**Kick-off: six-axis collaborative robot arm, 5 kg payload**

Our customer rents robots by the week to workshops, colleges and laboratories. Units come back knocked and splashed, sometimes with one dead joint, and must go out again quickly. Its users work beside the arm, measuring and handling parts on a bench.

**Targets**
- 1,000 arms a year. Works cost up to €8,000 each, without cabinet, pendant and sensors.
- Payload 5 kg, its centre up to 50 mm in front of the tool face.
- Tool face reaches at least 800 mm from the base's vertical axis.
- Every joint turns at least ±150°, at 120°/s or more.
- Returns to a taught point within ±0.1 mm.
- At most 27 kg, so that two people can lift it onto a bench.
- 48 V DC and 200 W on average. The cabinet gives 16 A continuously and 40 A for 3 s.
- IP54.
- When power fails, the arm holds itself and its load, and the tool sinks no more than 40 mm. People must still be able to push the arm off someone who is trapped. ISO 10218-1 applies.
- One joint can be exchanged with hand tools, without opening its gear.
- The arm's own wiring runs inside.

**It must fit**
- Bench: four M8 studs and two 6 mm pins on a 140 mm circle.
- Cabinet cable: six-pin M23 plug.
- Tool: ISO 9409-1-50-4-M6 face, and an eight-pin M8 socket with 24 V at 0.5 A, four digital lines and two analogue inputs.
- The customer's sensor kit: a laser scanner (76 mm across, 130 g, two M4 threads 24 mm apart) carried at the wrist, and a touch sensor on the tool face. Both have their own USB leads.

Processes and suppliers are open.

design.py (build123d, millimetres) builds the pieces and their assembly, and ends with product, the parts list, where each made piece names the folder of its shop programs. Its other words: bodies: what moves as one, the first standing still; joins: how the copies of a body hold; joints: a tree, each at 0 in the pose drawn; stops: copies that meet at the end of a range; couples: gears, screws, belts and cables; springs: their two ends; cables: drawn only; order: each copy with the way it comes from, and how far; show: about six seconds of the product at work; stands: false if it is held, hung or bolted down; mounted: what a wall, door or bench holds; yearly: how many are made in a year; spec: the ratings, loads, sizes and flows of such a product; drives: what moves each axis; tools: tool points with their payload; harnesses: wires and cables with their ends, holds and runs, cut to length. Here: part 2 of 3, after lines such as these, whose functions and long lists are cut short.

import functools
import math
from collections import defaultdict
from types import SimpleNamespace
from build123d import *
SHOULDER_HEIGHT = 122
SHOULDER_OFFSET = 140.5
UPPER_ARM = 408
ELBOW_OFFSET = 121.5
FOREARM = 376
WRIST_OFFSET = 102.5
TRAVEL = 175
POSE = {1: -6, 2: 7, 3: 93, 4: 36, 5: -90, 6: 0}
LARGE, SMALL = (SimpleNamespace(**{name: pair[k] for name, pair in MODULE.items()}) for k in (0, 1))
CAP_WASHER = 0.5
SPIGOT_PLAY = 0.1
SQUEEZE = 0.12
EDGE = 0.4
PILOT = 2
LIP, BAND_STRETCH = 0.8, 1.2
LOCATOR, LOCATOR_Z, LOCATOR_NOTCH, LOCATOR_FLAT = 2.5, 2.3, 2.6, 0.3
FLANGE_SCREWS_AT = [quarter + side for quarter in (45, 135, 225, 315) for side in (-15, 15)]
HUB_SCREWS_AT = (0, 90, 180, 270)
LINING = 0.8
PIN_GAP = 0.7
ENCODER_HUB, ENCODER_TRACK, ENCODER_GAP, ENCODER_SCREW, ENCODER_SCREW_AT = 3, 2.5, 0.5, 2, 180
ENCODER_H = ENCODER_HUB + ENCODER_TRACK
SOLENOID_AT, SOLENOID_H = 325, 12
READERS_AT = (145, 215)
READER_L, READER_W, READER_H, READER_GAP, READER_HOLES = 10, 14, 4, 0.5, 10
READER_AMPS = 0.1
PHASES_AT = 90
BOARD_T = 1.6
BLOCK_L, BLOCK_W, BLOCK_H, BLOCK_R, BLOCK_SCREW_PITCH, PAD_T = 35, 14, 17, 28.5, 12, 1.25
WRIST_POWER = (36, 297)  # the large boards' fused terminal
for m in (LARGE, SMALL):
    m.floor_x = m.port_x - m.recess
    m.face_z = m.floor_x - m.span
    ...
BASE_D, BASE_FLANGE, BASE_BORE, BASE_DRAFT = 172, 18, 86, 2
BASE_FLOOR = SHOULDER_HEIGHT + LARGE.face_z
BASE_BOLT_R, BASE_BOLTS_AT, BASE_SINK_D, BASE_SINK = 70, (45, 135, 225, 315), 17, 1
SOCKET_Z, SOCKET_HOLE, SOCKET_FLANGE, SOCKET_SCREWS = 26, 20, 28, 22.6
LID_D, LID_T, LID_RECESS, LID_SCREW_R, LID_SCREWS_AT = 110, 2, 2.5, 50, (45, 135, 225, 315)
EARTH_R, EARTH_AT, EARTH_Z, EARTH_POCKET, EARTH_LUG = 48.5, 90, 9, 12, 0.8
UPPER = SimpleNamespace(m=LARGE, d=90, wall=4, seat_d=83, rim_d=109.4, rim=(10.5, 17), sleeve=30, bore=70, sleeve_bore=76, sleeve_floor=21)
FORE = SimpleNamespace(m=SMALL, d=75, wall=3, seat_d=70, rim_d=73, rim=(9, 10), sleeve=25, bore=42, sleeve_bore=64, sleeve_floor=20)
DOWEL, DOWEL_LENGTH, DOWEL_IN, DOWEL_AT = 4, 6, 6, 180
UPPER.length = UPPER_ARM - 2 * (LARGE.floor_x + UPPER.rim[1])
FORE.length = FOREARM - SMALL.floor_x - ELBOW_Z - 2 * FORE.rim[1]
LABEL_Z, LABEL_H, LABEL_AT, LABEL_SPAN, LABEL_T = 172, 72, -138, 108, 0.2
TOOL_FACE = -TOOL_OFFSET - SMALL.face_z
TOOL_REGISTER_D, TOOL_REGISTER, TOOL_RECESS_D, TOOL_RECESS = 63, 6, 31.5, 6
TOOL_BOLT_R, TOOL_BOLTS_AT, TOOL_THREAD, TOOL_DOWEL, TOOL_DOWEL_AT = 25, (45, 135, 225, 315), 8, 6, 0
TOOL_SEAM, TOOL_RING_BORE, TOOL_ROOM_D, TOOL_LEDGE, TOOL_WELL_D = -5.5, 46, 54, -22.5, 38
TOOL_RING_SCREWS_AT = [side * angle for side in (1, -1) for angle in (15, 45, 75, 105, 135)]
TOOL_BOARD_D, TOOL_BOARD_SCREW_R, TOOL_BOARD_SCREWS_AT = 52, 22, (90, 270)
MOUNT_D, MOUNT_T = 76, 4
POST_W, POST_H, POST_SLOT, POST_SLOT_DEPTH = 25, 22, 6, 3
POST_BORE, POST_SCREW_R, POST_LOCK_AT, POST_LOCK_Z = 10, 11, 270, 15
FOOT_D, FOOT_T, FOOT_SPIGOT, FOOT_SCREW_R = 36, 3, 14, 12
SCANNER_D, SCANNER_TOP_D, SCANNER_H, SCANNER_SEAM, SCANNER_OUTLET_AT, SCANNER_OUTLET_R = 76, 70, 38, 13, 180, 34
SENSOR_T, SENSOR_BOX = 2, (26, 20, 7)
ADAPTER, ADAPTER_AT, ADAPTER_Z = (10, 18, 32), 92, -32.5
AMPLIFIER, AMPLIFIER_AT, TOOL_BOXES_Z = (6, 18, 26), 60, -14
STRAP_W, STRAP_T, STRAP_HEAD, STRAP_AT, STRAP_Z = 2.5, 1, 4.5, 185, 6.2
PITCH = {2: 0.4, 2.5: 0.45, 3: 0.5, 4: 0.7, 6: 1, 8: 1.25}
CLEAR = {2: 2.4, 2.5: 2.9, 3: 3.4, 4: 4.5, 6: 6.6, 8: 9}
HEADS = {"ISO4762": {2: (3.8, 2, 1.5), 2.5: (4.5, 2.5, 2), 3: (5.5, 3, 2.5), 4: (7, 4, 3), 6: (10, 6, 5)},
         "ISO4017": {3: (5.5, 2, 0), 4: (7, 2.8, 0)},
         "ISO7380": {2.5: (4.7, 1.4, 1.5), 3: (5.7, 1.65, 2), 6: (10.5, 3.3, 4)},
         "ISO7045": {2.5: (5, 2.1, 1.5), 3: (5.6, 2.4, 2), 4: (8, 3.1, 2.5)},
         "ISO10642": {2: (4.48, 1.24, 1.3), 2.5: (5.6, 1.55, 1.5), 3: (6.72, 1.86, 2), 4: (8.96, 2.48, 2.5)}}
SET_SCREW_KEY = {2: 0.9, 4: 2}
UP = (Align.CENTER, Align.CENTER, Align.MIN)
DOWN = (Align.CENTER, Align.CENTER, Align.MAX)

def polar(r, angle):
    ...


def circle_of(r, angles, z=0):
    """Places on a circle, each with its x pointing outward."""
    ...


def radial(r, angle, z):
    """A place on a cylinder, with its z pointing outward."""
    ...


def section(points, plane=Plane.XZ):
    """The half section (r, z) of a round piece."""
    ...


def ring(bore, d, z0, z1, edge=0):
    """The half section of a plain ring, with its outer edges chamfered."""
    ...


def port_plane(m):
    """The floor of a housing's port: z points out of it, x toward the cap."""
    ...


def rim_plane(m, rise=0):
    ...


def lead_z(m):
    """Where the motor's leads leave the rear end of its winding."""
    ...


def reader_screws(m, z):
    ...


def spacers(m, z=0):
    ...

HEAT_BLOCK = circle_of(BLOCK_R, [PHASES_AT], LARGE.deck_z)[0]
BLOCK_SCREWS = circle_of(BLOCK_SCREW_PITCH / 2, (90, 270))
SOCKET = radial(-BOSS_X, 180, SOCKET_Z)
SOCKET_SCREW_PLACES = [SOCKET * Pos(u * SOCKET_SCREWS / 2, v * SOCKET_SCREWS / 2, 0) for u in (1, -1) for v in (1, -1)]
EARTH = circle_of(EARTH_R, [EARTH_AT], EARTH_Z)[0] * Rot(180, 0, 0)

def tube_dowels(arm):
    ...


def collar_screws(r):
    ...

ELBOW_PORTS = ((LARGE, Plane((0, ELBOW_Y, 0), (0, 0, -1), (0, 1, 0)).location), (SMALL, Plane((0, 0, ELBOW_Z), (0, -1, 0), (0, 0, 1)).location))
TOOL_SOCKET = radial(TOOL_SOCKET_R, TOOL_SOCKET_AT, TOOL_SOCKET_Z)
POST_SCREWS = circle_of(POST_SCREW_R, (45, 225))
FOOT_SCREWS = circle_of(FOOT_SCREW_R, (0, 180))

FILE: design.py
def make_screw(standard, d, length):
    head, high, key = HEADS[standard][d]
    r, tip = head / 2, [(0, -length), (d / 2, -length, d / 8)]
    heads = {"ISO4762": [(d / 2, 0), (r, 0), (r, high, d / 10), (0, high)], "ISO4017": [(d / 2, 0), (0, 0)],
             "ISO7380": [(d / 2, 0), (r, 0), (r, high / 6), (0.8 * r, 0.65 * high), (0.5 * r, high), (0, high)],
             "ISO7045": [(d / 2, 0), (r, 0), (r, high, high / 2), (0, high)], "ISO10642": [(d / 2, -high), (r, 0), (0, 0)]}
    with BuildPart() as screw:
        revolve(section(tip + heads[standard]), Axis.Z)
        with BuildSketch(Plane.XY.offset(0 if standard == "ISO10642" else high)):
            RegularPolygon((key or head) / 2, 6, major_radius=False)
        extrude(amount=-high * (0.55 if key else 1), mode=Mode.SUBTRACT if key else Mode.ADD)
    return screw.part


def make_coupling_screw(m):
    """Its captive washer spreads the clamp over the keyhole's slot: 150 MPa at full preload."""
    hexagon = make_screw("ISO4017", m.stud, m.stud_length)
    with BuildPart() as screw:
        with Locations((0, 0, m.washer_t)):
            add(hexagon)
        Cylinder(m.washer_d / 2, m.washer_t, align=UP)
    return screw.part


def make_set_screw(d, length):
    with BuildPart() as screw:
        revolve(section([(0, -length), (d / 2, -length, d / 8), (d / 2, 0), (0, 0)]), Axis.Z)
        with BuildSketch():
            RegularPolygon(SET_SCREW_KEY[d] / 2, 6, major_radius=False)
        extrude(amount=-d / 2, mode=Mode.SUBTRACT)
    return screw.part


def make_hexagon(flats, high, bore, depth, stud=0):
    """A nut, or a standoff with its stud."""
    with BuildPart() as hexagon:
        with BuildSketch():
            RegularPolygon(flats / 2, 6, major_radius=False, rotation=30)
        extrude(amount=high)
        with Locations((0, 0, high)):
            Cylinder(bore / 2, depth, align=DOWN, mode=Mode.SUBTRACT)
        if stud:
            Cylinder(bore / 2, stud, align=DOWN)
    return hexagon.part


def raceway(m, gap):
    return [(m.roller_r + gap, m.roller_z - m.roller), (m.roller_r + m.roller + gap, m.roller_z), (m.roller_r + gap, m.roller_z + m.roller)]


def output_seal_profile(m):
    lip, r, z = m.roller_r - SQUEEZE * m.roller, m.roller_r + m.roller, m.output_z + 0.5
    return [(lip, z), (r, z), (r, z + m.seal_w), (r - 0.8, z + m.seal_w), (r - 0.8, z + 1), (lip + 1.2, z + 1), (lip + 1.2, z + m.seal_w - 0.5), (lip, z + m.seal_w - 0.5)]


def make_roller_outer_ring(m):
    front, seal = m.output_z + 0.5, m.roller_r + m.roller
    with BuildPart() as outer:
        revolve(section([(m.roller_r + 0.03, m.spline_z), (m.gear_d / 2, m.spline_z), (m.gear_d / 2, front, EDGE), (seal, front), (seal, front + m.seal_w),
                         (m.roller_r + 0.03, front + m.seal_w), *raceway(m, 0.03)]), Axis.Z)
        with Locations(*circle_of(m.gear_screw_r, m.gear_screws_at, m.spline_z)):
            Cylinder(m.gear_screw / 2, 3 * m.gear_screw, align=DOWN, mode=Mode.SUBTRACT)
    return outer.part


def make_roller_inner_ring(m):
    web, back, cup = m.output_z + m.web, m.spline_z - 0.5, m.cup_d / 2 + 1
    with BuildPart() as inner:
        revolve(section([(m.pilot_d / 2, m.output_z, 0.3), (m.roller_r, m.output_z), *raceway(m, 0), (m.roller_r, back), (cup + m.roller, back), (cup, web), (m.pilot_d / 2, web)]), Axis.Z)
        with Locations(*circle_of(m.flange_screw_r, FLANGE_SCREWS_AT, m.output_z)):
            Cylinder(m.flange_screw / 2, m.web - 1, align=UP, mode=Mode.SUBTRACT)
    return inner.part


def make_circular_spline(m):
    with BuildPart() as spline:
        revolve(section(ring(m.cup_d + 0.2, m.gear_d, m.spline_z, m.case_z, EDGE)), Axis.Z)
        revolve(section(ring(m.register_bore - 1, m.register_d, m.case_z - PILOT - 0.5, m.case_z)), Axis.Z, mode=Mode.SUBTRACT)
        with Locations(*circle_of(m.gear_screw_r, m.gear_screws_at, m.case_z)):
            Hole(CLEAR[m.gear_screw] / 2)
    return spline.part


def flexspline_profile(m):
    r, boss, bore, web = m.cup_d / 2, m.pilot_d / 2, m.hub_boss_d / 2 + 0.5, m.output_z + m.web
    return [(bore, m.output_z + PILOT + 0.5), (boss, m.output_z + PILOT + 0.5), (boss, web), (boss + 1, web), (boss + 1, web + 0.5), (r, web + 0.5, 0.6),
            (r, m.case_z - 0.5), (r - 0.5, m.case_z - 0.5), (r - 0.5, web + 1, 0.3), (bore, web + 1)]


def wave_generator_profile(m):
    return ring(m.end_d, m.cup_d - 1.1, m.cam_z, m.case_z - 0.5, 0.3)


def input_seal_profile(m):
    bore, r, w = m.journal_d / 2 - SQUEEZE * m.seal_w, m.seal_d / 2 + 0.1, m.seal_w
    return [(bore, 0.5), (bore + 0.8, 0.5), (bore + 0.8, w - 1), (r - 0.8, w - 1), (r - 0.8, 0), (r, 0), (r, w), (bore + 0.5, w), (bore, 1.3)]


def v_ring_profile(m):
    bore, r, lip = 0.95 * m.tube_d / 2, m.tube_d / 2 + m.v_ring, 2 * m.v_ring * SQUEEZE
    return [(bore, -1.5 * m.v_ring), (r, -1.5 * m.v_ring), (r, -1.8), (bore + 1.1, -1.6), (r, lip - 0.9), (r, lip), (r - 1, lip), (bore, -1.3)]


def ball_bearing(bore_d, d, w, race):
    bore, r = bore_d / 2, bore_d / 2 + race
    return ([(bore, 0), (r, 0), (r, w / 2 - 0.8), (r + 0.8, w / 2), (r, w / 2 + 0.8), (r, w), (bore, w)],
            [*ring(2 * r + 0.4, d, 0, w, min(0.3, w / 20)), (r + 0.2, w / 2 + 0.63), (r + 0.83, w / 2), (r + 0.2, w / 2 - 0.63)])


def bearing_rings(m):
    return ball_bearing(m.journal_d, m.bearing_d, m.bearing_w, m.race)


def tail_rings(m):
    return ball_bearing(m.tube_d, m.tail_d, m.tail_w, m.tail_race)


def disc_spring_profile(m):
    """As fitted: pressed down by three quarters of its cone."""
    return [(m.disc_bore / 2, 0), (m.disc_d / 2, m.disc_cone), (m.disc_d / 2, m.disc_cone + m.disc_t), (m.disc_bore / 2, m.disc_t)]


def make_circlip(m):
    r = m.clip_groove_d / 2
    with BuildPart() as clip:
        with BuildSketch():
            Circle(r + m.clip_w)
            Circle(r, mode=Mode.SUBTRACT)
            with Locations((r + m.clip_w / 2 - 0.4, 0)):
                Rectangle(2 * m.clip_w, m.clip_w, mode=Mode.SUBTRACT)
                with GridLocations(0, 2.2 * m.clip_w, 1, 2):
                    Circle(m.clip_w / 4, mode=Mode.SUBTRACT)
        extrude(amount=m.clip_t)
    return clip.part


def stator_profile(m):
    bore, r = m.rotor_d / 2 + 0.5, m.stator_d / 2
    return [(bore, 0), (bore + 1, 0), (bore + 1, -m.coil, 1), (r - 1.5, -m.coil, 1), (r - 1.5, 0), (r, 0), (r, m.stack),
            (r - 1.5, m.stack), (r - 1.5, m.stack + m.coil, 1), (bore + 1, m.stack + m.coil, 1), (bore + 1, m.stack), (bore, m.stack)]


ARMATURE_D, ARMATURE_H, SPRING_D = 6, 6, 3
POLE_CONE, POLE_TIP_D = 3, 3.6  # the conical pole pulls from the far end of the stroke


def solenoid_profile(m):
    guide, room, top = m.pin_d / 2 + 0.03, ARMATURE_D / 2 + 0.05, 1 + ARMATURE_H + m.stroke
    return [(guide, -m.nose_length), (m.nose_thread / 2, -m.nose_length), (m.nose_thread / 2, 0), (m.solenoid_d / 2, 0), (m.solenoid_d / 2, SOLENOID_H, EDGE), (0, SOLENOID_H),
            (0, SOLENOID_H - 1), (SPRING_D / 2 + 0.1, SOLENOID_H - 1), (SPRING_D / 2 + 0.1, top), (POLE_TIP_D / 2 + 0.05, top), (room, top - POLE_CONE), (room, 1), (guide, 1)]


def brake_pin_profile(m):
    """Drawn pulled in, with the brake open."""
    tip, foot = m.star_z + m.star + PIN_GAP - m.deck_z, 1 + m.stroke
    return [(0, tip), (m.pin_d / 2, tip, 0.3), (m.pin_d / 2, foot), (ARMATURE_D / 2, foot), (ARMATURE_D / 2, foot + ARMATURE_H - POLE_CONE),
            (POLE_TIP_D / 2, foot + ARMATURE_H), (SPRING_D / 2 + 0.1, foot + ARMATURE_H), (SPRING_D / 2 + 0.1, foot + 1), (0, foot + 1)]


def encoder_screw(bore):
    return radial(bore / 2 + ENCODER_HUB, ENCODER_SCREW_AT, ENCODER_HUB / 2)


def make_encoder_ring(m, bore):
    """The motor's ring gives the fine position; the output's ring tells which of its turns the motor is in."""
    with BuildPart() as encoder:
        revolve(section(ring(bore, bore + 2 * ENCODER_HUB, 0, ENCODER_HUB)), Axis.Z)
        revolve(section(ring(bore, m.encoder_d, ENCODER_HUB, ENCODER_H)), Axis.Z)
        with Locations(encoder_screw(bore)):
            Hole(ENCODER_SCREW / 2, ENCODER_HUB + 1)
    return encoder.part


def make_reader(storeys):
    """An encoder's read head: one storey for the motor's ring, two for the ring above it."""
    with BuildPart() as reader:
        Box(READER_L, READER_W, READER_H, align=UP)
        Box(READER_L, READER_HOLES / 2, ENCODER_HUB + storeys * (ENCODER_GAP + ENCODER_TRACK), align=UP)
        with GridLocations(0, READER_HOLES, 1, 2):
            Hole(CLEAR[2] / 2)
    return reader.part


def make_base_socket():
    """M23 x 1 flange receptacle."""
    with BuildPart() as socket:
        with BuildSketch():
            RectangleRounded(SOCKET_FLANGE, SOCKET_FLANGE, 3)
            with GridLocations(SOCKET_SCREWS, SOCKET_SCREWS, 2, 2):
                Circle(CLEAR[3] / 2, mode=Mode.SUBTRACT)
        extrude(amount=2.5)
        revolve(section([(0, -8), (9.8, -8), (9.8, 1), (11.5, 1), (11.5, 18, 0.5), (9, 18), (9, 6), (0, 6)]), Axis.Z)
    return socket.part


PLUG_END = 62
PLUG = [(0, 6), (8.9, 6), (8.9, 18.2), (11.5, 18.2), (11.5, 9), (14, 9, 1), (14, 24, 1), (11.5, 24), (11.5, 42), (13, 42), (13, 54, 1), (9, 54), (8, PLUG_END), (0, PLUG_END)]
M8_SOCKET = [(0, -9), (4, -9), (4, 0), (5.5, 0), (5.5, 2), (4, 2), (4, 7.5), (2.8, 7.5), (2.8, 3), (0, 3)]
M8_CAP = [(4, 2), (5, 2, 0.3), (5, 9.5, 0.8), (0, 9.5), (0, 8.1), (4, 8.1)]


def make_socket_cap():
    with BuildPart() as cap:
        revolve(section(M8_CAP), Axis.Z)
        with PolarLocations(5.15, 24):
            Box(0.6, 0.6, 24, rotation=(0, 0, 45), mode=Mode.SUBTRACT)
    return cap.part


def make_cable_tie():
    with BuildPart() as strap:
        revolve(section(ring(SMALL.port_d, SMALL.port_d + 2 * STRAP_T, -STRAP_W / 2, STRAP_W / 2)), Axis.Z)
        with Locations(((SMALL.port_d + STRAP_T + STRAP_HEAD) / 2, 0, 0)):
            Box(STRAP_HEAD, STRAP_HEAD, STRAP_HEAD)
    return strap.part


def make_label():
    with BuildPart() as label:
        revolve(section(ring(UPPER.d, UPPER.d + 2 * LABEL_T, 0, LABEL_H)), Axis.Z, LABEL_SPAN)
    return label.part


SCANNER_OUTLET = circle_of(SCANNER_OUTLET_R, [SCANNER_OUTLET_AT], SCANNER_SEAM + 7)[0] * Rot(0, 115, 0) * Pos(0, 0, 7)


def make_scanner():
    r = SCANNER_D / 2
    with BuildPart() as scanner:
        revolve(section([(0, 0), (r, 0, 1.5), (r, SCANNER_SEAM - 0.5), (r - 0.8, SCANNER_SEAM), (r - 0.2, SCANNER_SEAM + 0.5), (SCANNER_TOP_D / 2, SCANNER_H), (0, SCANNER_H)]), Axis.Z)
        fillet(scanner.edges().sort_by(Axis.Z)[-1], 6)
        with Locations(SCANNER_OUTLET):
            Cone(5, 3.5, 11, align=DOWN)
        with Locations(*FOOT_SCREWS):
            Cylinder(2, 12, align=UP, mode=Mode.SUBTRACT)
    return scanner.part


def make_tool_sensor():
    with BuildPart() as sensor:
        Cylinder(TOOL_REGISTER_D / 2, SENSOR_T, align=UP)
        with Locations(*circle_of(TOOL_BOLT_R, TOOL_BOLTS_AT)):
            Hole(CLEAR[6] / 2)
        Box(*SENSOR_BOX, align=UP)
        Cylinder(2, 3 * SENSOR_BOX[2], align=UP)
    return sensor.part


def make_saddle_box(size):
    """A small case whose pad follows the barrel that it sticks to."""
    with BuildPart() as case:
        with Locations((size[0], 0, 0)):
            Box(size[0] + 3, *size[1:], align=(Align.MAX, Align.CENTER, Align.CENTER))
        fillet(case.edges().group_by(Axis.X)[-1], 2.5)
        with Locations((-SMALL.barrel_d / 2, 0, 0)):
            Hole(SMALL.barrel_d / 2)
    return case.part


# ================================================================ list of pieces
ORANGE, BLACK, DARK = "#f28a1c paint", "black paint", "black plastic"
ALUMINIUM, ANODISED = "aluminium 6061-T6", "#1b1b1d anodised"
PIECES, SCREWS = {}, {}


def made(name, material, finish, **more):
    PIECES[name] = {"folder": name.lower().replace(" ", "_"), "material": material, "finish": finish, **more}


def bought(name, sold_as, finish, grams, material="steel", **more):
    PIECES[name] = {"bought": sold_as, "finish": finish, "material": material, "grams": grams, **more}


def screw(name, standard, d, length, finish="blackened steel"):
    SCREWS[name] = (standard, d, length)
    PIECES[name] = {"bought": f"{standard} M{d}x{length}", "finish": finish}


def point(place, *xyz):
    return [round(v, 4) for v in (place * Pos(*xyz)).position]


def way(place, *xyz):
    return [round(v, 6) for v in (place * Pos(*xyz)).position - place.position]


def thread(d, z0, z1, place=Location(), male=False, pitch=None):
    return {"male": male, "d": d, "pitch": pitch or PITCH[d], "from": point(place, 0, 0, z0), "to": point(place, 0, 0, z1)}


def standoff(name, length):
    bought(name, f"hexagon standoff M3x{length}, male-female", "chrome", round(length / 5), threads=[thread(3, 0, -5, male=True), thread(3, length, length - 8)])


for m in (LARGE, SMALL):
    S, grams = m.size, (lambda large, small: large if m is LARGE else small)
    made(f"{S} housing", "aluminium A380", ORANGE)
    made(f"{S} cap", "PC-ABS", DARK)
    made(f"{S} output flange", ALUMINIUM, ANODISED)
    made(f"{S} cover ring", "acetal (POM)", DARK)
    made(f"{S} band", "rubber NBR", "black rubber")
    made(f"{S} motor case", ALUMINIUM, "aluminium")
    made(f"{S} lead grommet", "silicone", "black rubber")
    made(f"{S} cap gasket", "foam", "black rubber")
    made(f"{S} motor shaft", "alloy steel 42CrMo4", "steel")
    made(f"{S} brake ring", "spring steel", "steel")
    made(f"{S} clamp ring", "stainless steel 304", "stainless steel")
    made(f"{S} rear plate", ALUMINIUM, "aluminium")
    made(f"{S} tube hub", ALUMINIUM, "aluminium")
    made(f"{S} wire tube", "stainless steel 304", "stainless steel")
    made(f"{S} drive board", "FR4", "green")
    gear = f"strain wave reducer size {m.gear}, {m.ratio}:1, hollow, with sealed crossed roller bearing"
    bought(f"{S} crossed roller outer ring", gear, "steel", grams(660, 190),
           threads=[thread(m.gear_screw, 0, -3 * m.gear_screw, p) for p in circle_of(m.gear_screw_r, m.gear_screws_at, m.spline_z)])
    bought(f"{S} crossed roller inner ring", gear, "steel", grams(560, 115),
           threads=[thread(m.flange_screw, 0, m.web - 1, p) for p in circle_of(m.flange_screw_r, FLANGE_SCREWS_AT, m.output_z)])
    bought(f"{S} output seal", gear, "black rubber", grams(6, 2), "rubber NBR")
    bought(f"{S} circular spline", gear, "steel", grams(650, 170))
    bought(f"{S} flexspline", gear, "steel", grams(95, 25))
    bought(f"{S} wave generator", gear, "steel", grams(200, 38))
    motor = f"frameless brushless motor {m.stator_d} x {m.stack}, 48 V, {m.motor_nm} N m, {m.motor_amps} A, 3000 rpm, back EMF {m.motor_emf / 3:.1f} mV/rpm"
    bought(f"{S} stator", motor, "copper", grams(540, 110))
    bought(f"{S} rotor", motor, "dark grey steel", grams(170, 32))
    PIECES[f"{S} bearing inner ring"] = {"bought": f"BEARING {m.bearing}"}
    PIECES[f"{S} bearing outer ring"] = {"bought": f"BEARING {m.bearing}"}
    bought(f"{S} input seal", f"shaft seal {m.journal_d}x{m.seal_d}x{m.seal_w} NBR", "black rubber", grams(3, 1), "rubber NBR")
    bought(f"{S} bore seal", f"V-ring seal V-{m.v_ring_size}A NBR", "black rubber", 0.4, "rubber NBR")
    bought(f"{S} wave spring", f"wave washer for a {m.bearing_d} mm bearing, free height 1.6", "steel", grams(1, 0.5), "spring steel", flexible=True)
    bought(f"{S} disc spring", f"disc spring {m.disc_d}x{m.disc_bore}x{m.disc_t}, free height {m.disc_free}, {m.disc_n} N", "blackened steel", grams(4.5, 1.1), "spring steel", flexible=True)
    bought(f"{S} circlip", f"circlip DIN 471 {m.shoulder_d}x{m.clip_t}", "blackened steel", grams(3.3, 1.3), "spring steel", flexible=True)
    bought(f"{S} brake lining", f"friction washer {m.collar_d}x{m.disc_bore}x{LINING}, friction 0.3 to 0.4", "#5a4632 plastic", grams(0.6, 0.3), "phenolic laminate")
    tail = f"shielded ball bearing {m.tail}, {m.tube_d}x{m.tail_d}x{m.tail_w}"
    bought(f"{S} tail bearing inner ring", tail, "steel", grams(1.5, 0.4))
    bought(f"{S} tail bearing outer ring", tail, "steel", grams(2, 0.6))
    solenoid = (f"tubular pull solenoid {m.solenoid_d} x {SOLENOID_H}, 12 V, 1 W to hold and {m.solenoid_w} W to pull, "
                f"with conical pole, hardened pin and {m.pin_out_n} to {m.pin_in_n} N return spring")
    bought(f"{S} brake solenoid", solenoid, "zinc steel", grams(16, 7), threads=[thread(m.nose_thread, 0, -m.nose_length, male=True)])
    bought(f"{S} brake pin", solenoid, "steel", grams(3, 2))
    bought(f"{S} brake spring", solenoid, "steel", 0.1, "spring steel")
    for name, bore, bits, mass in (("motor", m.end_d, "17 bit", grams(20, 9)), ("output", m.tube_end_d, "20 bit absolute", grams(24, 10))):
        bought(f"{S} {name} encoder ring", f"magnetic encoder ring {bore}x{m.encoder_d} with hub, {bits}", "dark grey steel", mass,
               threads=[thread(ENCODER_SCREW, 0, -ENCODER_HUB, encoder_screw(bore))])
    standoff(f"{S} cap standoff", m.standoff)
    standoff(f"{S} board spacer", m.spacer)
    bought(f"{S} coupling screw", f"hexagon screw M{m.stud}x{m.stud_length} 8.8 with captive washer, ISO 10644 S", "blackened steel", grams(2.4, 1),
           threads=[thread(m.stud, 0, m.washer_t - m.stud_length, male=True)])
    screw(f"{S} flange screw", "ISO4762", m.flange_screw, m.flange_screw_length)
    screw(f"{S} gear screw", "ISO4762", m.gear_screw, m.gear_screw_length)
    screw(f"{S} plate screw", "ISO4762", m.plate_screw, 10)
    screw(f"{S} hub screw", "ISO10642", m.hub_screw, 6, "stainless steel")
made("Wire bush", "silicone", "white plastic")
made("Heat block", ALUMINIUM, "aluminium")
made("Base", "aluminium A356", BLACK)
made("Base lid", "aluminium 5052-H32", "aluminium")
made("Upper tube", ALUMINIUM, ORANGE)
made("Upper tube flange", ALUMINIUM, ANODISED)
made("Collar half", "PC-ABS", DARK)
made("Elbow", "aluminium A356", ORANGE)
made("Forearm tube", ALUMINIUM, ORANGE)
made("Forearm flange", ALUMINIUM, ANODISED)
made("Tool ring", ALUMINIUM, ANODISED)
made("Tool body", ALUMINIUM, ANODISED)
made("Tool board", "FR4", "green")
made("Scanner plate", "aluminium 5052-H32", ANODISED)
made("Scanner post", ALUMINIUM, ANODISED)
made("Scanner foot", ALUMINIUM, ANODISED)
bought("Thermal pad", f"insulating thermal pad {BLOCK_L}x{BLOCK_W}x{PAD_T}, 3 W/mK, adhesive on one side", "grey rubber", 1.8, "silicone")
bought("Motor encoder reader", "magnetic encoder read head 3.3 V, SPI, with leads", DARK, 2, "PBT-GF30")
bought("Output encoder reader", "absolute magnetic encoder read head 3.3 V, SPI, with leads", DARK, 3, "PBT-GF30")
bought("Base socket", "M23 flange socket, 6 pins, 28 A, IP67", "chrome", 55, "brass", threads=[thread(23, 9, 18, male=True, pitch=1)])
bought("Base plug", "M23 cable plug, 6 pins, 28 A", "chrome", 95, "brass", threads=[thread(23, 9, 18, pitch=1)])
bought("Tool socket", "M8 panel socket, 8 pins, with leads", "chrome", 6, "brass", threads=[thread(8, 0, -9, male=True, pitch=1), thread(8, 2, 7.5, male=True, pitch=1)])
bought("Tool socket cap", "knurled M8 sealing cap", "aluminium", 2, "aluminium", threads=[thread(8, 2, 8.1, pitch=1)])
bought("Label", "self-adhesive rating label, polyester film", "#d8dade plastic", 1, "PET", flexible=True)
bought("Scanner", "laser scanner 5 V 2 W, with USB lead", "#26262a plastic", 130, "ABS", threads=[thread(4, 0, 12, p) for p in FOOT_SCREWS])
bought("Cable tie", f"nylon cable tie {STRAP_W} x 300", DARK, 0.8, "PA6", flexible=True)
bought("Scanner spacer", "spacer sleeve 3.2x6x6", "aluminium", 0.3, "aluminium")
bought("Cap washer", f"flat rubber washer 3.2x6x{CAP_WASHER} NBR", "black rubber", 0.01, "rubber NBR")
bought("Tool sensor", "touch sensor 5 V on an ISO 9409 plate, with lead", "aluminium", 30, "aluminium")
bought("Adapter", "USB serial adapter 5 V, with adhesive pad", DARK, 12, "ABS")
bought("Amplifier", "touch sensor amplifier 5 V, with adhesive pad", DARK, 12, "ABS")
PIECES["Base stud"] = {"bought": "ROD M8x40", "finish": "zinc steel"}  # cut off at the table's top
PIECES["Base washer"] = {"bought": "ISO7089 M8", "finish": "zinc steel"}
PIECES["Base nut"] = {"bought": "ISO4032 M8", "finish": "zinc steel"}
PIECES["Tube dowel"] = {"bought": f"ISO2338 {DOWEL}x{DOWEL_LENGTH}", "finish": "stainless steel"}
PIECES["Encoder set screw"] = {"bought": f"ISO4026 M{ENCODER_SCREW}x{ENCODER_HUB}", "finish": "blackened steel"}
PIECES["Post set screw"] = {"bought": "ISO4026 M4x6", "finish": "blackened steel"}
screw("Heat block screw", "ISO10642", 3, 25, "stainless steel")
screw("Earth screw", "ISO7045", 4, 8, "zinc steel")
screw("Locating screw", "ISO7380", LOCATOR, 8)
screw("Cap screw", "ISO4762", 3, 8)
screw("Board screw", "ISO7045", 3, 8, "stainless steel")
screw("Reader screw", "ISO4762", 2, 8)
screw("Collar screw", "ISO7380", 3, 8)
screw("Socket screw", "ISO7045", 3, 8, "stainless steel")
screw("Lid screw", "ISO10642", 2.5, 8, "stainless steel")
screw("Tool ring screw", "ISO10642", 2.5, 10, "stainless steel")
screw("Tool board screw", "ISO7045", 2.5, 6, "stainless steel")
screw("Scanner plate screw", "ISO7380", 3, 18, "stainless steel")
screw("Scanner screw", "ISO10642", 4, 12)
screw("Sensor screw", "ISO7380", 6, 8, "stainless steel")

# ================================================================ where the links stand
FLIP = Rot(180, 0, 0)
FOOT = Rot(0, 0, -POSE[1])
TURRET = Pos(0, 0, SHOULDER_HEIGHT)
UPPER_LINK = TURRET * Pos(0, SHOULDER_OFFSET, 0) * Rot(0, POSE[2], 0)
FORE_LINK = UPPER_LINK * Pos(0, -ELBOW_OFFSET, UPPER_ARM) * Rot(0, POSE[3], 0)
WRIST_1 = FORE_LINK * Pos(0, WRIST_OFFSET, FOREARM) * Rot(0, POSE[4], 0)
WRIST_2 = WRIST_1 * Pos(0, 0, WRIST_OFFSET) * Rot(0, 0, POSE[5])


def frame(z, port, cap):
    return Plane((0, 0, z), port, cap).location


# For each joint: its size, its housing's place, and the links that carry the housing and the output.
MODULES = {1: (LARGE, TURRET * frame(0, (0, 1, 0), (0, 0, 1)), "shoulder", "base"),
           2: (LARGE, UPPER_LINK * frame(0, (0, 0, 1), (0, 1, 0)), "upper arm", "shoulder"),
           3: (LARGE, UPPER_LINK * frame(UPPER_ARM, (0, 0, -1), (0, 1, 0)), "upper arm", "forearm"),
           4: (SMALL, FORE_LINK * frame(FOREARM, (0, 0, -1), (0, -1, 0)), "forearm", "wrist 1"),
           5: (SMALL, WRIST_1 * frame(0, (0, -1, 0), (0, 0, -1)), "wrist 1", "wrist 2"),
           6: (SMALL, WRIST_2 * frame(0, (0, 0, -1), (0, -1, 0)), "wrist 2", "tool")}
AT = {n: module[1] for n, module in MODULES.items()}
PORT = {n: at * port_plane(m).location for n, (m, at, _, _) in MODULES.items()}
BASE_PORT = FOOT * Pos(0, 0, BASE_FLOOR)
ELBOW_IN, ELBOW_OUT = (FORE_LINK * port for _, port in ELBOW_PORTS)
TOOL = AT[6] * Pos(0, 0, SMALL.face_z) * Rot(0, 0, POSE[6])
# The port that each output flange stands in
OUTPUT = {1: BASE_PORT, 2: PORT[1], 3: ELBOW_IN, 4: PORT[5], 5: PORT[6], 6: TOOL}

# ================================================================ copies, joins and order of assembly
PLACES, BODIES = defaultdict(list), defaultdict(list, base=[])
JOINS, JOINTS, COUPLES, DRIVES, STOPS, SPRINGS = [], [], [], [], [], []
PARTS = {}


def put(piece, body, *places):
    """Places copies of a piece on a link, and gives their names."""
    names = [f"{piece}-{len(PLACES[piece]) + k + 1}" for k in range(len(places))]
    PLACES[piece] += places
    BODIES[body] += names
    return names


def step(names, place, side=1, travel=60):
    """These copies come in along the z of a place."""
    return {"put": names, "from": way(place, 0, 0, side), "travel": travel}


def fit(piece, body, *places, travel=60):
    """Places copies that come in along their own z, as screws do."""
    return step(put(piece, body, *places), places[0], 1, travel)


def join(first, second, how):
    JOINS.append([first[0], second[0], how])


def studs(m, port, body):
    # they are left a turn loose, and tightened through the spanner groove after the twist
    return fit(f"{m.size} coupling screw", body, *[port * p * Rot(0, 0, 30) for p in circle_of(m.stud_r, m.studs_at, m.key_plate)])


def couple(group, m, port, body, side=1, band=True):
    """The bayonet: side is 1 if the group brings the flange, -1 if it brings the port."""
    twist = {"at": point(port), "axis": way(port, 0, 0, 1), "angle": -side * m.twist}
    steps = [{**step([f"@{group}"], port, side, 40), "turn": twist}, fit("Locating screw", body, port * radial(m.port_d / 2 - LOCATOR_FLAT, 0, LOCATOR_Z), travel=15)]
    if band:
        steps.append({"put": put(f"{m.size} band", body, port * Pos(0, 0, m.key_plate - LIP)), "in_place": "opened"})
    return steps


def module(n):
    """One joint, from the output flange to the drive board: its copies, joints and steps."""
    m, at, link, output = MODULES[n]
    S, out, spinning, pin_body = m.size, OUTPUT[n] * Pos(0, 0, -m.face_z), f"J{n} rotor", f"J{n} brake pin"
    level = lambda z: at * Pos(0, 0, z)
    ring_of = lambda r, angles, z, base=at: [base * p for p in circle_of(r, angles, z)]
    rear = lambda names, travel=120: step(names, at, 1, travel)
    front = lambda names, travel=140: step(names, at, -1, travel)

    shaft = put(f"{S} motor shaft", spinning, at)
    star = put(f"{S} brake ring", f"J{n} brake ring", level(m.star_z) * Rot(0, 0, SOLENOID_AT))
    linings = put(f"{S} brake lining", spinning, level(m.star_z + m.star), level(m.star_z - LINING))
    clamp = put(f"{S} clamp ring", spinning, level(m.clamp_z))
    disc = put(f"{S} disc spring", spinning, level(m.disc_z))
    clip = put(f"{S} circlip", spinning, level(m.disc_z - m.clip_t))
    rotor = put(f"{S} rotor", spinning, level(m.stator_z))
    inner = put(f"{S} bearing inner ring", spinning, level(m.bearing_z), level(m.rear_bearing_z))
    outer = put(f"{S} bearing outer ring", link, level(m.bearing_z), level(m.rear_bearing_z))
    # each bearing is pressed on by a sleeve on its inner ring, with the shaft's other end on the anvil
    shaft_steps = [{"put": shaft}, rear([inner[1], outer[1]]), front(linings[:1]), front(star), front(linings[1:]), front(clamp), front(disc), front(clip),
                   front(rotor), front([inner[0], outer[0]])]

    case, stator = put(f"{S} motor case", link, at), put(f"{S} stator", link, level(m.stator_z))
    seal = put(f"{S} input seal", link, level(m.case_z))
    motor_steps = [{"put": case}, front(seal), rear(stator), rear([f"@J{n} shaft"])]

    flange, cover = put(f"{S} output flange", output, out), put(f"{S} cover ring", output, out)
    hub, tube = put(f"{S} tube hub", output, OUTPUT[n]), put(f"{S} wire tube", output, out * Pos(0, 0, m.tube_z[0]))
    bore_seal, hub_bush = put(f"{S} bore seal", output, out * Pos(0, 0, m.shaft_z[0])), put("Wire bush", output, OUTPUT[n] * FLIP)

    housing, plate = put(f"{S} housing", link, at), put(f"{S} rear plate", link, at)
    grommet = put(f"{S} lead grommet", link, at * radial(m.stator_d / 2, PHASES_AT, lead_z(m)))
    # the wave generator is pressed on the shaft first, and the rest of the gear slid over it; here they go in as one
    cam, cup = put(f"{S} wave generator", spinning, at), put(f"{S} flexspline", output, out)
    gear = [*put(f"{S} circular spline", link, at), *put(f"{S} crossed roller outer ring", link, at), *put(f"{S} output seal", link, at),
            *put(f"{S} crossed roller inner ring", output, out), *cup, *cam]
    tail = [*put(f"{S} tail bearing outer ring", spinning, level(m.shaft_z[1] - m.tail_w)), *put(f"{S} tail bearing inner ring", output, level(m.shaft_z[1] - m.tail_w))]
    fast, slow = level(m.shaft_z[1] - ENCODER_H), level(m.tube_z[1]) * FLIP
    fast_ring, slow_ring = put(f"{S} motor encoder ring", spinning, fast), put(f"{S} output encoder ring", output, slow)
    brake = ring_of(m.pin_r, [SOLENOID_AT], m.deck_z)[0]
    solenoid, pin, spring = put(f"{S} brake solenoid", link, brake), put(f"{S} brake pin", pin_body, brake), put(f"{S} brake spring", link, brake * Pos(0, 0, m.stroke + 2))
    readers = [put(name, link, place) for name, place in zip(("Motor encoder reader", "Output encoder reader"), ring_of(m.reader_r, READERS_AT, m.deck_z))]
    board, board_bush = put(f"{S} drive board", link, level(m.board_z)), put("Wire bush", link, level(m.board_z + BOARD_T))
    cooling = [fit("Heat block", link, at * HEAT_BLOCK), fit("Heat block screw", link, *[at * HEAT_BLOCK * p * Pos(0, 0, BLOCK_H) for p in BLOCK_SCREWS]),
               fit("Thermal pad", link, at * HEAT_BLOCK * Pos(0, 0, BLOCK_H))] if m is LARGE else []
    steps = [{"put": housing}, front([f"@J{n} motor"]), front(gear),
             fit(f"{S} gear screw", link, *ring_of(m.gear_screw_r, m.gear_screws_at, m.ledge_z + m.ledge), travel=120),
             rear(grommet), fit(f"{S} wave spring", link, level(m.rear_bearing_z + m.bearing_w)), rear(plate),
             fit(f"{S} plate screw", link, *ring_of(m.plate_screw_r, m.plate_screws_at, m.deck_z - m.plate_screw - 0.2)),
             front([f"@J{n} flange"]),
             fit(f"{S} flange screw", output, *[p * FLIP for p in ring_of(m.flange_screw_r, FLANGE_SCREWS_AT, m.flange_seat, OUTPUT[n])]),
             rear(tail), front([f"@J{n} wire tube"]),
             fit(f"{S} hub screw", output, *[p * FLIP for p in ring_of(m.hub_screw_r, HUB_SCREWS_AT, 0, OUTPUT[n])]),
             rear(fast_ring), fit("Encoder set screw", spinning, fast * encoder_screw(m.end_d)),
             rear(slow_ring), fit("Encoder set screw", output, slow * encoder_screw(m.tube_end_d)), rear(readers[0] + readers[1]),
             fit("Reader screw", link, *[at * p for p in reader_screws(m, m.deck_z + READER_H)]),
             rear(solenoid + pin + spring),
             fit(f"{S} board spacer", link, *[at * p for p in spacers(m, m.deck_z)]), *cooling,
             fit(f"{S} cap standoff", link, *ring_of(m.standoff_r, m.standoff_at, m.deck_z)), rear(board),
             fit("Board screw", link, *[at * p for p in spacers(m, m.board_z + BOARD_T)]), rear(board_bush), studs(m, PORT[n], link)]

    # the front bearing is bonded with retaining compound; the rear one floats under its wave spring
    for pair in ((rotor, shaft), (stator, case), (linings, shaft), (linings[1:], clamp), (outer, case), (grommet, case)):
        join(*pair, "glue")
    for pair in ((inner, shaft), (inner[1:], shaft), (seal, case), (cam, shaft), (tail, shaft), (tube, hub),
                 (bore_seal, tube), (hub_bush, hub), (board_bush, board)):
        join(*pair, "press")
    if cooling:
        join(cooling[2]["put"], cooling[0]["put"], "glue")
    join(cover, flange, "snap")
    join(clip, shaft, "snap")

    # J1 and J2 stand on their outputs; the others carry theirs
    on, moves, side = (output, link, 1) if n <= 2 else (link, output, -1)
    axis = {"at": point(at), "axis": way(at, 0, 0, side)}
    JOINTS.append({"name": f"J{n}", "type": "hinge", "on": on, "moves": moves, **axis, "range": [-TRAVEL - TURNED[n], TRAVEL - TURNED[n]]})
    JOINTS.append({"name": spinning, "type": "hinge", "on": link, "moves": spinning, **axis})
    JOINTS.append({"name": f"J{n} brake slip", "type": "hinge", "on": spinning, "moves": f"J{n} brake ring", **axis, "holds_by": linings[1:] + star})
    # the pin is held open by the current in its coil, and falls by its spring without it
    JOINTS.append({"name": f"J{n} brake", "type": "slide", "on": link, "moves": pin_body, "at": point(brake), "axis": way(at, 0, 0, -1),
                   "range": [0, m.stroke], "holds_by": solenoid + pin})
    STOPS.extend({"joint": f"J{n} brake", "at": end, "between": pin + solenoid} for end in (0, m.stroke))
    SPRINGS.append({"copy": spring[0], "from": [link, point(brake, 0, 0, SOLENOID_H - 1)], "to": [pin_body, point(brake, 0, 0, m.stroke + 2)]})
    COUPLES.append({"follows": spinning, "drive": f"J{n}", "ratio": side * m.ratio, "between": cam + cup, "unit": True})
    DRIVES.append({"joint": f"J{n}", "by": stator + rotor, "rated": m.rated, "peak": m.peak, "speed": m.speed, "brake": True})
    PARTS[n] = SimpleNamespace(board=board[0], stator=stator[0], solenoid=solenoid[0], readers=readers[0] + readers[1],
                               hub_bush=hub_bush[0], board_bush=board_bush[0], housing=housing[0], grommet=grommet[0])
    return [{"group": f"J{n} shaft", "steps": shaft_steps}, {"group": f"J{n} motor", "steps": motor_steps},
            {"group": f"J{n} flange", "steps": [{"put": flange}, rear(cover)]},
            {"group": f"J{n} wire tube", "steps": [{"put": hub}, rear(tube), rear(bore_seal), front(hub_bush)]},
            {"group": f"J{n}", "steps": steps}]


def close_joint(n):
    m, at, link, _ = MODULES[n]
    seats = [at * p for p in circle_of(m.standoff_r, m.standoff_at, m.deck_z + m.standoff + 2)]
    gasket = put(f"{m.size} cap gasket", link, at * rim_plane(m).location)
    # J6's cap is held by the scanner plate's screws, through spacers
    closing = [fit("Cap washer", link, *seats), fit("Cap screw", link, *[p * Pos(0, 0, CAP_WASHER) for p in seats])] if n < 6 else [fit("Scanner spacer", link, *seats)]
    return [step(gasket, at), fit(f"{m.size} cap", link, at), *closing]


def arm_group(name, flange, arm, body, start, end):
    tube, flanges = put(name, body, start * Pos(0, 0, arm.rim[1])), put(flange, body, start, end)
    join(flanges, tube, "glue")
    join(flanges[1:], tube, "glue")
    dowels = [fit("Tube dowel", body, start * Pos(0, 0, arm.rim[1]) * p * Pos(0, 0, -DOWEL_LENGTH), travel=15) for p in tube_dowels(arm)]
    for dowel in dowels:
        join(dowel["put"], tube, "press")
    return {"group": name.lower(), "steps": [{"put": tube}, step(flanges[:1], start, -1), step(flanges[1:], end, -1), *dowels]}


def collar(port):
    halves = [port * Rot(0, 0, angle) for angle in (0, 180)]
    return [*[{"put": put("Collar half", "upper arm", half), "from": way(half, 0, 1, 0), "travel": 70} for half in halves],
            *[fit("Collar screw", "upper arm", port * p, travel=20) for p in collar_screws(LARGE.port_d / 2)]]


TURNED = {1: POSE[1], 2: POSE[2], 3: -POSE[3], 4: POSE[4], 5: POSE[5], 6: -POSE[6]}
LID = FOOT * Pos(0, 0, LID_RECESS) * FLIP
INLET = FOOT * SOCKET
BASE_BOLTS = [FOOT * p for p in circle_of(BASE_BOLT_R, BASE_BOLTS_AT, BASE_FLANGE - BASE_SINK)]
MOUNT = AT[6] * Pos(0, 0, SMALL.cap_z)
POST = MOUNT * Pos(0, 0, MOUNT_T)

SCANNER_FOOT = POST * Pos(0, 0, POST_H)
SCANNER = SCANNER_FOOT * Pos(0, 0, FOOT_T)
SENSOR = TOOL * Pos(0, 0, TOOL_FACE) * FLIP
WRIST_ADAPTER = AT[6] * Rot(0, 0, ADAPTER_AT) * Pos(SMALL.barrel_d / 2, 0, ADAPTER_Z)
TOOL_ADAPTER, TOOL_AMPLIFIER = (TOOL * p for p in circle_of(SMALL.port_d / 2, (ADAPTER_AT, AMPLIFIER_AT), TOOL_BOXES_Z))

ORDER = [
    {"put": put("Base", "base", FOOT)},
    fit("Base socket", "base", INLET), fit("Socket screw", "base", *[FOOT * p * Pos(0, 0, 2.5) for p in SOCKET_SCREW_PLACES]),
    fit("Earth screw", "base", FOOT * EARTH * Pos(0, 0, EARTH_LUG)), studs(LARGE, BASE_PORT, "base"),
    *module(1), *couple("J1", LARGE, BASE_PORT, "base"),
    fit("Base lid", "base", LID), fit("Lid screw", "base", *[LID * p for p in circle_of(LID_SCREW_R, LID_SCREWS_AT, LID_T)]),
    step(put("Base stud", "base", *[p * Pos(0, 0, 40 - BASE_FLANGE + BASE_SINK) for p in BASE_BOLTS]), FOOT, -1),
    *[{"put": put(name, "base", p * Pos(0, 0, z)), "path": [[0, 0, 26], way(p, 90, 0, 0)]} for name, z in (("Base washer", 0), ("Base nut", 1.6)) for p in BASE_BOLTS],
    *module(2), *couple("J2", LARGE, PORT[1], "shoulder"),
    arm_group("Upper tube", "Upper tube flange", UPPER, "upper arm", PORT[2], PORT[3]), *couple("upper tube", LARGE, PORT[2], "upper arm", band=False),
    *module(3), *couple("J3", LARGE, PORT[3], "upper arm", -1, band=False), *collar(PORT[2]), *collar(PORT[3]),
    {"group": "elbow", "steps": [{"put": put("Elbow", "forearm", FORE_LINK)}, studs(LARGE, ELBOW_IN, "forearm"), studs(SMALL, ELBOW_OUT, "forearm")]},
    *couple("elbow", LARGE, ELBOW_IN, "forearm", -1),
    arm_group("Forearm tube", "Forearm flange", FORE, "forearm", ELBOW_OUT, PORT[4]), *couple("forearm tube", SMALL, ELBOW_OUT, "forearm"),
    *module(4), *couple("J4", SMALL, PORT[4], "forearm", -1),
    *module(5), *couple("J5", SMALL, PORT[5], "wrist 1", -1),
    *module(6), *couple("J6", SMALL, PORT[6], "wrist 2", -1),
    {"group": "tool end", "steps": [
        {"put": put("Tool body", "tool", TOOL)}, fit("Tool board", "tool", TOOL * Pos(0, 0, TOOL_LEDGE)),
        fit("Tool board screw", "tool", *[TOOL * p for p in circle_of(TOOL_BOARD_SCREW_R, TOOL_BOARD_SCREWS_AT, TOOL_LEDGE + BOARD_T)]),
        fit("Tool socket", "tool", TOOL * TOOL_SOCKET), fit("Tool socket cap", "tool", TOOL * TOOL_SOCKET), fit("Tool ring", "tool", TOOL),
        fit("Tool ring screw", "tool", *[TOOL * p for p in circle_of(SMALL.stud_r, TOOL_RING_SCREWS_AT)]), studs(SMALL, TOOL, "tool")]},
    *couple("tool end", SMALL, TOOL, "tool", -1),
    *[closing for n in MODULES for closing in close_joint(n)],
    {"put": put("Label", "upper arm", UPPER_LINK * Pos(0, 0, LABEL_Z) * Rot(0, 0, LABEL_AT)), "from": way(UPPER_LINK, *polar(1, LABEL_AT + LABEL_SPAN / 2), 0), "travel": 30},
    {"group": "scanner mount", "steps": [{"put": put("Scanner post", "wrist 2", POST)}, step(put("Scanner plate", "wrist 2", MOUNT), MOUNT, -1),
                                         fit("Scanner screw", "wrist 2", *[MOUNT * p * FLIP for p in POST_SCREWS])]},
    step(["@scanner mount"], MOUNT),
    fit("Scanner plate screw", "wrist 2", *[MOUNT * p for p in circle_of(SMALL.standoff_r, SMALL.standoff_at, MOUNT_T)]),
    {"group": "scanner", "steps": [{"put": put("Scanner", "wrist 2", SCANNER)}, step(put("Scanner foot", "wrist 2", SCANNER_FOOT), MOUNT, -1),
                                   fit("Scanner screw", "wrist 2", *[SCANNER_FOOT * p * FLIP for p in FOOT_SCREWS])]},
    step(["@scanner"], MOUNT), fit("Post set screw", "wrist 2", POST * radial((POST_BORE - SPIGOT_PLAY) / 2 + 6, POST_LOCK_AT, POST_LOCK_Z)),
    {"put": put("Cable tie", "tool", TOOL * Pos(0, 0, STRAP_Z) * Rot(0, 0, STRAP_AT)), "in_place": "tied"},
    fit("Tool sensor", "tool", SENSOR), fit("Sensor screw", "tool", *[SENSOR * p for p in circle_of(TOOL_BOLT_R, TOOL_BOLTS_AT, SENSOR_T)]),
    *[{"put": put(name, body, p), "from": way(p, 1, 0, 0), "travel": 30}
      for name, body, p in (("Adapter", "wrist 2", WRIST_ADAPTER), ("Adapter", "tool", TOOL_ADAPTER), ("Amplifier", "tool", TOOL_AMPLIFIER))],
    fit("Base plug", "base", INLET),
]
JOINS += [["Label-1", "Upper tube-1", "glue"], ["Adapter-1", PARTS[6].housing, "glue"], ["Adapter-2", "Tool body-1", "glue"], ["Amplifier-1", "Tool body-1", "glue"],
          ["Cable tie-1", f"Small band-{len(PLACES['Small band'])}", "tie"]]

# ================================================================ wiring
# Rails: 48 V from the cabinet through the base socket, passed from board to board with the CAN pair ("Bus 1" to "Bus 7"):
#   16 A without end, and 40 A for the 3 s or less that all six joints can run at rated torque and full speed (3 x 11 A and 3 x 1.6 A);
#   on each drive board 12 V, 1 A for gates and brake, and 3.3 V, 0.3 A for controller and encoders; on the tool board 24 V, 0.5 A and 3.3 V.
# Slow fuses: 16 A in the cabinet, 5 A on J3's board for the thinner wires beyond the elbow, 1 A on the tool board.
# Each drive board feeds its motor from three half bridges ("Jn motor"), switches its brake ("Jn brake") and reads both encoders ("Jn encoder").
# The motors take 12 A and 1.7 A at rated torque, and 19 A and 4.3 A for the second or so of a peak.
# In the cabinet a braking resistor holds the bus under 52 V. The stop button drops a contactor, which cuts the 48 V and puts that resistor across the arm.
#   Below 40 V, which is more than the motors generate, each board's 12 V stops: the bridges go dead and the springs drop the brake pins, with no software.
# Earth ends on a screw in the base, and goes on from link to link through the couplings' faces, which are masked bare.
# Scanner and touch sensor take 5 V, 0.5 A from the user's computer through their own USB leads.
TOOL_POWER, TOOL_CAN = (18, 45), (17, -50)
# Pins 1 to 8 of the M8 socket, IEC 61076-2-104
TOOL_LINES = [("GND", "white"), ("+24V", "brown"), ("IO2", "green"), ("IO3", "yellow"), ("IO0", "grey"), ("AI1", "pink"), ("IO1", "blue"), ("AI0", "red")]
ENCODER_COLOURS = ("red", "black", "yellow", "green", "blue", "white")
# Free lengths: to the motor, an encoder and the brake; from the board's bush and from its notch to the 48 V and CAN sockets; inside the wire tube;
# from the notch through the port to the next joint's bush, or to the tie in a tube's flange
LARGE.lead = SimpleNamespace(motor=84, encoder=58, brake=50, tube=(34, 32), port=(26, 45), twist=142, bush=55, tie=35)
SMALL.lead = SimpleNamespace(motor=80, encoder=42, brake=40, tube=(22, 28), port=(22, 38), twist=105, bush=36, tie=31)


def encoder_nets(k):
    return ["+3V3", "GND", "SCK", "MISO", "MOSI", f"CS{k + 1}"]


def around(place, r, angle, z):
    return point(place, *polar(r, angle), z)


def unit_lead(n, name, copy, after, start, ref, length, via, wires, **more):
    """The leads that a unit comes with, from their root at (radius, angle, z) to a socket on the board."""
    at, angle = AT[n], start[1]
    root = {"on": copy, "by": "lead", "at": around(at, *start), "out": way(at, *polar(1, angle), 0), "row": way(at, *polar(1, angle + 90), 0)}
    return {"name": f"J{n} {name}", "after": after, "ends": {"unit": root, "board": {"board": PARTS[n].board, "ref": ref, **more}},
            "runs": [["unit", length, *[around(at, *spot) for spot in via], "board"]],
            "wires": [[net, f"unit.{pin}", f"board.{pin}", wire, amps] for pin, (net, wire, amps) in enumerate(wires, 1)]}


def round_the_rim(m, k):
    """Up through a notch in the board's rim, to a socket on its top."""
    return [(m.board_d / 2 - inset, m.lead_notches_at[k], m.board_z + rise) for inset, rise in ((1, -3), (0.5, 7), (4, 12))]


def joint_leads(n):
    m, parts = MODULES[n][0], PARTS[n]
    gauge, amps = "AWG16" if m is LARGE else "AWG22", m.motor_amps
    # a loop beside the motor case lets the board be lifted clear before the motor is unplugged
    r = m.case_d / 2 + 4
    loop = [(r, PHASES_AT + math.degrees(aside / r), lead_z(m) + rise) for aside, rise in ((13, -8), (26, -2), (14, 7))]
    return [unit_lead(n, "motor", parts.stator, parts.grommet, (m.stator_d / 2 - 1.5, PHASES_AT, lead_z(m)), "J5", m.lead.motor, loop,
                      [(net, f"{gauge} {colour} silicone", amps) for net, colour in zip("UVW", ("yellow", "green", "blue"))],
                      by="MR60 3" if m is LARGE else "Micro-Fit 1x3", fitted_in_place=True),
            *[unit_lead(n, f"encoder {k + 1}", parts.readers[k], parts.board, (m.reader_r + READER_L / 2, angle, m.deck_z + READER_H / 2), f"J{6 + k}", m.lead.encoder, round_the_rim(m, k),
                        [(net, f"AWG30 {colour} PTFE", READER_AMPS) for net, colour in zip(encoder_nets(k), ENCODER_COLOURS)], keyed="each lead reaches only its own socket")
              for k, angle in enumerate(READERS_AT)],
            unit_lead(n, "brake", parts.solenoid, parts.board, (m.pin_r + m.solenoid_d / 2, SOLENOID_AT, m.deck_z + 3), "J8", m.lead.brake, round_the_rim(m, 2),
                      [(net, f"AWG30 {colour} PTFE", 0.2) for net, colour in (("+12V", "red"), ("BRAKE", "black"))])]


def twisted(*via):
    return {"via": list(via), "cover": "twisted"}


def sleeved(*via):
    return {"via": list(via), "cover": "sleeve"}


def tube_side(n, terminal="J2", angle=None):
    """From the board down the wire tube. Its two bushes grip the wires, so that they twist along the joint's axis."""
    m, at, parts = MODULES[n][0], AT[n], PARTS[n]
    power, can, top, axis, angle = f"J{n} power", f"J{n} CAN", m.board_z + BOARD_T, way(at, 0, 0, 1), angle or m.tube_power[1]
    return SimpleNamespace(
        ends={power: {"board": parts.board, "ref": terminal, "out": way(at, *polar(-1, angle), 0), "fitted_in_place": True},
              can: {"board": parts.board, "ref": "J4", "fitted_in_place": True}},
        holds={"board bush": {"by": parts.board_bush, "at": point(at, 0, 0, top - 1), "along": axis},
               "hub bush": {"by": parts.hub_bush, "at": point(at, 0, 0, m.face_z + 1), "along": axis}},
        runs=[[power, m.lead.tube[0], around(at, 5, angle, top + 8), "board bush"],
              twisted(can, m.lead.tube[1], around(at, m.tube_can[0] / 2, m.tube_can[1], top + 14), "board bush"), twisted("board bush", m.lead.twist, "hub bush")],
        pins=[f"{power}.1", f"{power}.2", f"{can}.1", f"{can}.2"])


def tie(flange, arm, port):
    return {"tie": flange, "at": point(port, arm.bore / 2 - 3.5, 0, arm.m.key_plate + arm.m.groove / 2), "along": way(port, 0, 0, 1)}


def port_side(n, flange=None, arm=None):
    """From the board down its notch, past the motor case and in a sleeve through the window in the port, to the next hold."""
    m, at, parts = MODULES[n][0], AT[n], PARTS[n]
    power, can, fork, top, channel = f"J{n} power", f"J{n} CAN", f"J{n} fork", m.board_z + BOARD_T, (m.case_d + m.bore_d) / 4
    return SimpleNamespace(
        ends={power: {"board": parts.board, "ref": "J1", "out": way(at, 1, 0, 0)}, can: {"board": parts.board, "ref": "J3"}},
        holds={fork: {"at": point(at, channel, 0, m.deck_z + 4), "along": way(at, 0, 0, 1)}, **({f"J{n} tie": tie(flange, arm, PORT[n])} if flange else {})},
        runs=[[power, m.lead.port[0], point(at, channel - 1, -1, top - 3), fork], twisted(can, m.lead.port[1], point(at, channel - 2, 4, top + 8), fork),
              sleeved(fork, m.lead.tie, point(at, m.barrel_d / 2, 0, arm.bore / 2 - 5), f"J{n} tie") if flange else
              sleeved(fork, m.lead.bush, point(at, m.barrel_d / 2, 0, m.hub_rib_r / 2), "hub bush")],
        pins=[f"{power}.1", f"{power}.2", f"{can}.1", f"{can}.2"])


# The cabinet cable's screen is clamped all round in the plug's shell, and joined there to the earth pin.
BASE_SIDE = SimpleNamespace(
    ends={"inlet": {"on": "Base socket-1", "by": "solder", "at": point(INLET, 0, 0, -8), "out": way(INLET, 0, 0, -1),
                    "pins": {str(pin): around(INLET, 4.5, 72 * pin, -8) for pin in range(1, 6)}},
          "earth": {"on": "Base-1", "by": "ring M4", "at": point(FOOT * EARTH), "out": way(FOOT * EARTH, -1, 0, 0), "row": way(FOOT * EARTH, 0, 0, 1)}},
    holds={}, runs=[twisted("inlet", 100, point(FOOT, -15, 0, SOCKET_Z - 2), "hub bush"), ["inlet", 105, point(FOOT, -38, 4, SOCKET_Z - 4), point(FOOT, -8, 18, 10), "earth"]],
    pins=[f"inlet.{pin}" for pin in (1, 2, 3, 4)])
TOOL_SIDE = SimpleNamespace(
    ends={"tool power": {"board": "Tool board-1", "ref": "J1", "mm2": 0.34},  # contacts SPH-001T, for AWG22
          "tool CAN": {"board": "Tool board-1", "ref": "J2"}},
    holds={}, runs=[["hub bush", 70, around(TOOL, 16, 150, -7), around(TOOL, 14, 215, -11), "tool power"],
                    twisted("hub bush", 64, around(TOOL, 14, 60, -7), around(TOOL, 15, 120, -11), "tool CAN")],
    pins=["tool power.1", "tool power.2", "tool CAN.1", "tool CAN.2"])


def bus(number, bench, coupled, first, second, wire, amps, runs=(), holds=(), wires=(), plus="+48V"):
    """The four wires from one board to the next. They are threaded and tied on the bench, led through the port as the coupling is shut, and then connected."""
    four = [(plus, f"{wire} red", amps), ("GND", f"{wire} black", amps), ("CANH", "AWG26 silicone white", 0.05), ("CANL", "AWG26 silicone blue", 0.05)]
    return {"name": f"Bus {number}", "after": bench, "ends": {name: {**end, "after": coupled} for name, end in (first.ends | second.ends).items()},
            "holds": first.holds | second.holds | dict(holds), "runs": [*first.runs, *runs, *second.runs],
            "wires": [*[[net, a, b, kind, load] for (net, kind, load), a, b in zip(four, first.pins, second.pins)], *wires]}


def jumper(name, first, second, length, wires):
    """Fine wires between two units, each given as (copy, place, point, way out)."""
    ends = {end: {"on": copy, "by": "lead", "at": point(place, *xyz), "out": way(place, *out)} for end, (copy, place, xyz, out) in zip("ab", (first, second))}
    return {"name": name, "ends": ends, "runs": [["a", length, "b"]],
            "wires": [[net, f"a.{pin}", f"b.{pin}", f"AWG28 {colour}", 0.05] for pin, (net, colour) in enumerate(wires, 1)]}


HARNESSES = [
    *[lead for n in MODULES for lead in joint_leads(n)],
    bus(1, PARTS[1].board_bush, "@J1", BASE_SIDE, tube_side(1), "AWG14 flex PTFE", LARGE.bus_amps, wires=[["PE", "inlet.5", "earth.1", "AWG14 flex PTFE green-yellow"]]),
    bus(2, PARTS[2].board_bush, "@J2", port_side(1), tube_side(2), "AWG14 flex PTFE", LARGE.bus_amps),
    bus(3, "Tube dowel-2", "@J3", port_side(2, "Upper tube flange-1", UPPER), port_side(3, "Upper tube flange-2", UPPER), "AWG14 flex PTFE", LARGE.bus_amps, [twisted("J2 tie", 270, "J3 tie")]),
    bus(4, "Tube dowel-4", "@J4", tube_side(3, "J10", WRIST_POWER[1]), port_side(4, "Forearm flange-2", FORE), "AWG20 silicone", SMALL.bus_amps,
        [twisted("hub bush", 122, point(FORE_LINK, 0, 2, 24), "elbow tie", 252, "J4 tie")], {"elbow tie": tie("Forearm flange-1", FORE, ELBOW_OUT)}, plus="+48V_WRIST>+48V"),
    bus(5, PARTS[4].board_bush, "@J5", tube_side(4), port_side(5), "AWG20 silicone", 3.7),
    bus(6, PARTS[5].board_bush, "@J6", tube_side(5), port_side(6), "AWG20 silicone", 2.1),
    bus(7, PARTS[6].board_bush, "@J6", tube_side(6), TOOL_SIDE, "AWG22 silicone", 0.4, plus="+48V>+48V_IN"),
    {"name": "Tool lines", "after": "Tool socket-1",
     "ends": {"socket": {"on": "Tool socket-1", "by": "lead", "at": point(TOOL * TOOL_SOCKET, 0, 0, -9), "out": way(TOOL, 1, 0, 0), "row": way(TOOL, 0, 1, 0), "pitch": 0.8},
              "board": {"board": "Tool board-1", "ref": "J3", "fitted_in_place": True}},
     "runs": [["socket", 18, "board"]],
     "wires": [[net, f"socket.{pin}", f"board.{pin}", f"AWG30 {colour} PTFE", 0.5 if pin < 3 else 0.1] for pin, (net, colour) in enumerate(TOOL_LINES, 1)]},
    {"name": "Cabinet cable",
     "ends": {"plug": {"on": "Base socket-1", "drawn": "Base plug-1", "by": "M23 6", "at": point(INLET, 0, 0, PLUG_END), "out": way(INLET, 0, 0, 1)},
              "cabinet": {"by": "open", "at": [-290, -210, 8], "out": [0.5, 0.85, 0]}},
     "runs": [["plug", 260, [-195, -45, 26], [-240, -120, 20], "cabinet"]],
     "cables": [{"kind": "5x2.5 screened robot cable with twisted pair", "d": 12, "from": "plug", "to": "cabinet",
                 "cores": [[net, str(pin), str(pin), colour, amps] for pin, (net, colour, amps) in
                           enumerate((("+48V", "red", LARGE.bus_amps), ("GND", "black", LARGE.bus_amps), ("CANH", "white 0.34 mm2", 0.05), ("CANL", "blue 0.34 mm2", 0.05),
                                      ("PE", "green-yellow", 0)), 1)]}]},
    {"name": "Scanner lead",
     "ends": {"scanner": {"on": "Scanner-1", "by": "mould", "at": point(SCANNER * SCANNER_OUTLET), "out": way(SCANNER * SCANNER_OUTLET, 0, 0, 1)},
              "adapter": {"on": "Adapter-1", "by": "mould", "at": point(WRIST_ADAPTER, ADAPTER[0] / 2, 0, ADAPTER[2] / 2), "out": way(WRIST_ADAPTER, 0, 0, 1)}},
     "runs": [["scanner", 212, *[point(AT[6], *p) for p in ((-70, 4, 88), (-98, 16, 66), (-70, 34, 47), (-34, 46, 32))], "adapter"]],
     "cables": [{"kind": "black USB cable", "d": 4.5, "from": "scanner", "to": "adapter", "amps": 0.5}]},
    jumper("Sensor lead", ("Tool sensor-1", SENSOR, (0, -SENSOR_BOX[1] / 2, 4.5), (0, -1, 0)), ("Amplifier-1", TOOL_AMPLIFIER, (AMPLIFIER[0] / 2, 6, -AMPLIFIER[2] / 2), (0, 0, -1)),
           45, [("+5V", "red"), ("GND", "black"), ("TOUCH", "white")]),
    jumper("Amplifier lead", ("Amplifier-1", TOOL_AMPLIFIER, (AMPLIFIER[0], 4, 0), (1, 0, 0)), ("Adapter-2", TOOL_ADAPTER, (ADAPTER[0], -4, 0), (1, 0, 0)),
           32, [("+5V", "black"), ("GND", "black"), ("TX", "black")]),
]

# The user's two USB leads hang free from the wrist, are knotted round the upper tube and trail over the table.
# They are too short for the arm's whole travel, and must be unplugged for it; they are drawn as cords
HANK = [(5, -5, 16), (5, -5, 22), (4, -10, 27), (4, -14, 21), (6, -12, 4), (10, -9, -18)]
HANGING = (("wrist 2", WRIST_ADAPTER, HANK, [(420, 74, 322), (387, 105, 290), (348, 110, 231), (308, 115, 165), (260, 120, 131), (200, 125, 145), (145, 130, 192)]),
           ("tool", TOOL_ADAPTER, [(ADAPTER[0] / 2, 0, -ADAPTER[2] / 2)], [(399, 105, 252), (401, 105, 192), (373, 105, 145), (301, 110, 110), (226, 115, 114), (155, 120, 153), (100, 125, 212)]))
TRAILING = [(44, 80, 200), (56, 56, 160), (66, 18, 112), (52, -38, 66), (8, -72, 36), (-34, -104, 6), (-100, -170, 2), (-170, -250, 2)]
KNOT_Z, USB_D = 112, 3.5
USB_LEADS = [{"d": USB_D, "finish": "black rubber", "through": [
    *[[body, point(box, *p)] for p in root], *[["wrist 2" if p[2] > 280 else "upper arm" if p[0] < 150 else "shoulder", list(p)] for p in slack],
    *[["upper arm", around(UPPER_LINK, UPPER.d / 2 + USB_D * (0.8 + (turn < 2)), -15 - 30 * turn, KNOT_Z + 8 * k - 0.8 * turn + 18 * math.sin(turn * math.pi / 12))] for turn in range(14)],
    *[["shoulder" if z > BASE_FLOOR + 10 else "base", [x + 3 * k, y - 3 * k, z]] for x, y, z in TRAILING]]} for k, (body, box, root, slack) in enumerate(HANGING)]


def copies(name, piece):
    return [place * piece for place in PLACES[name]]
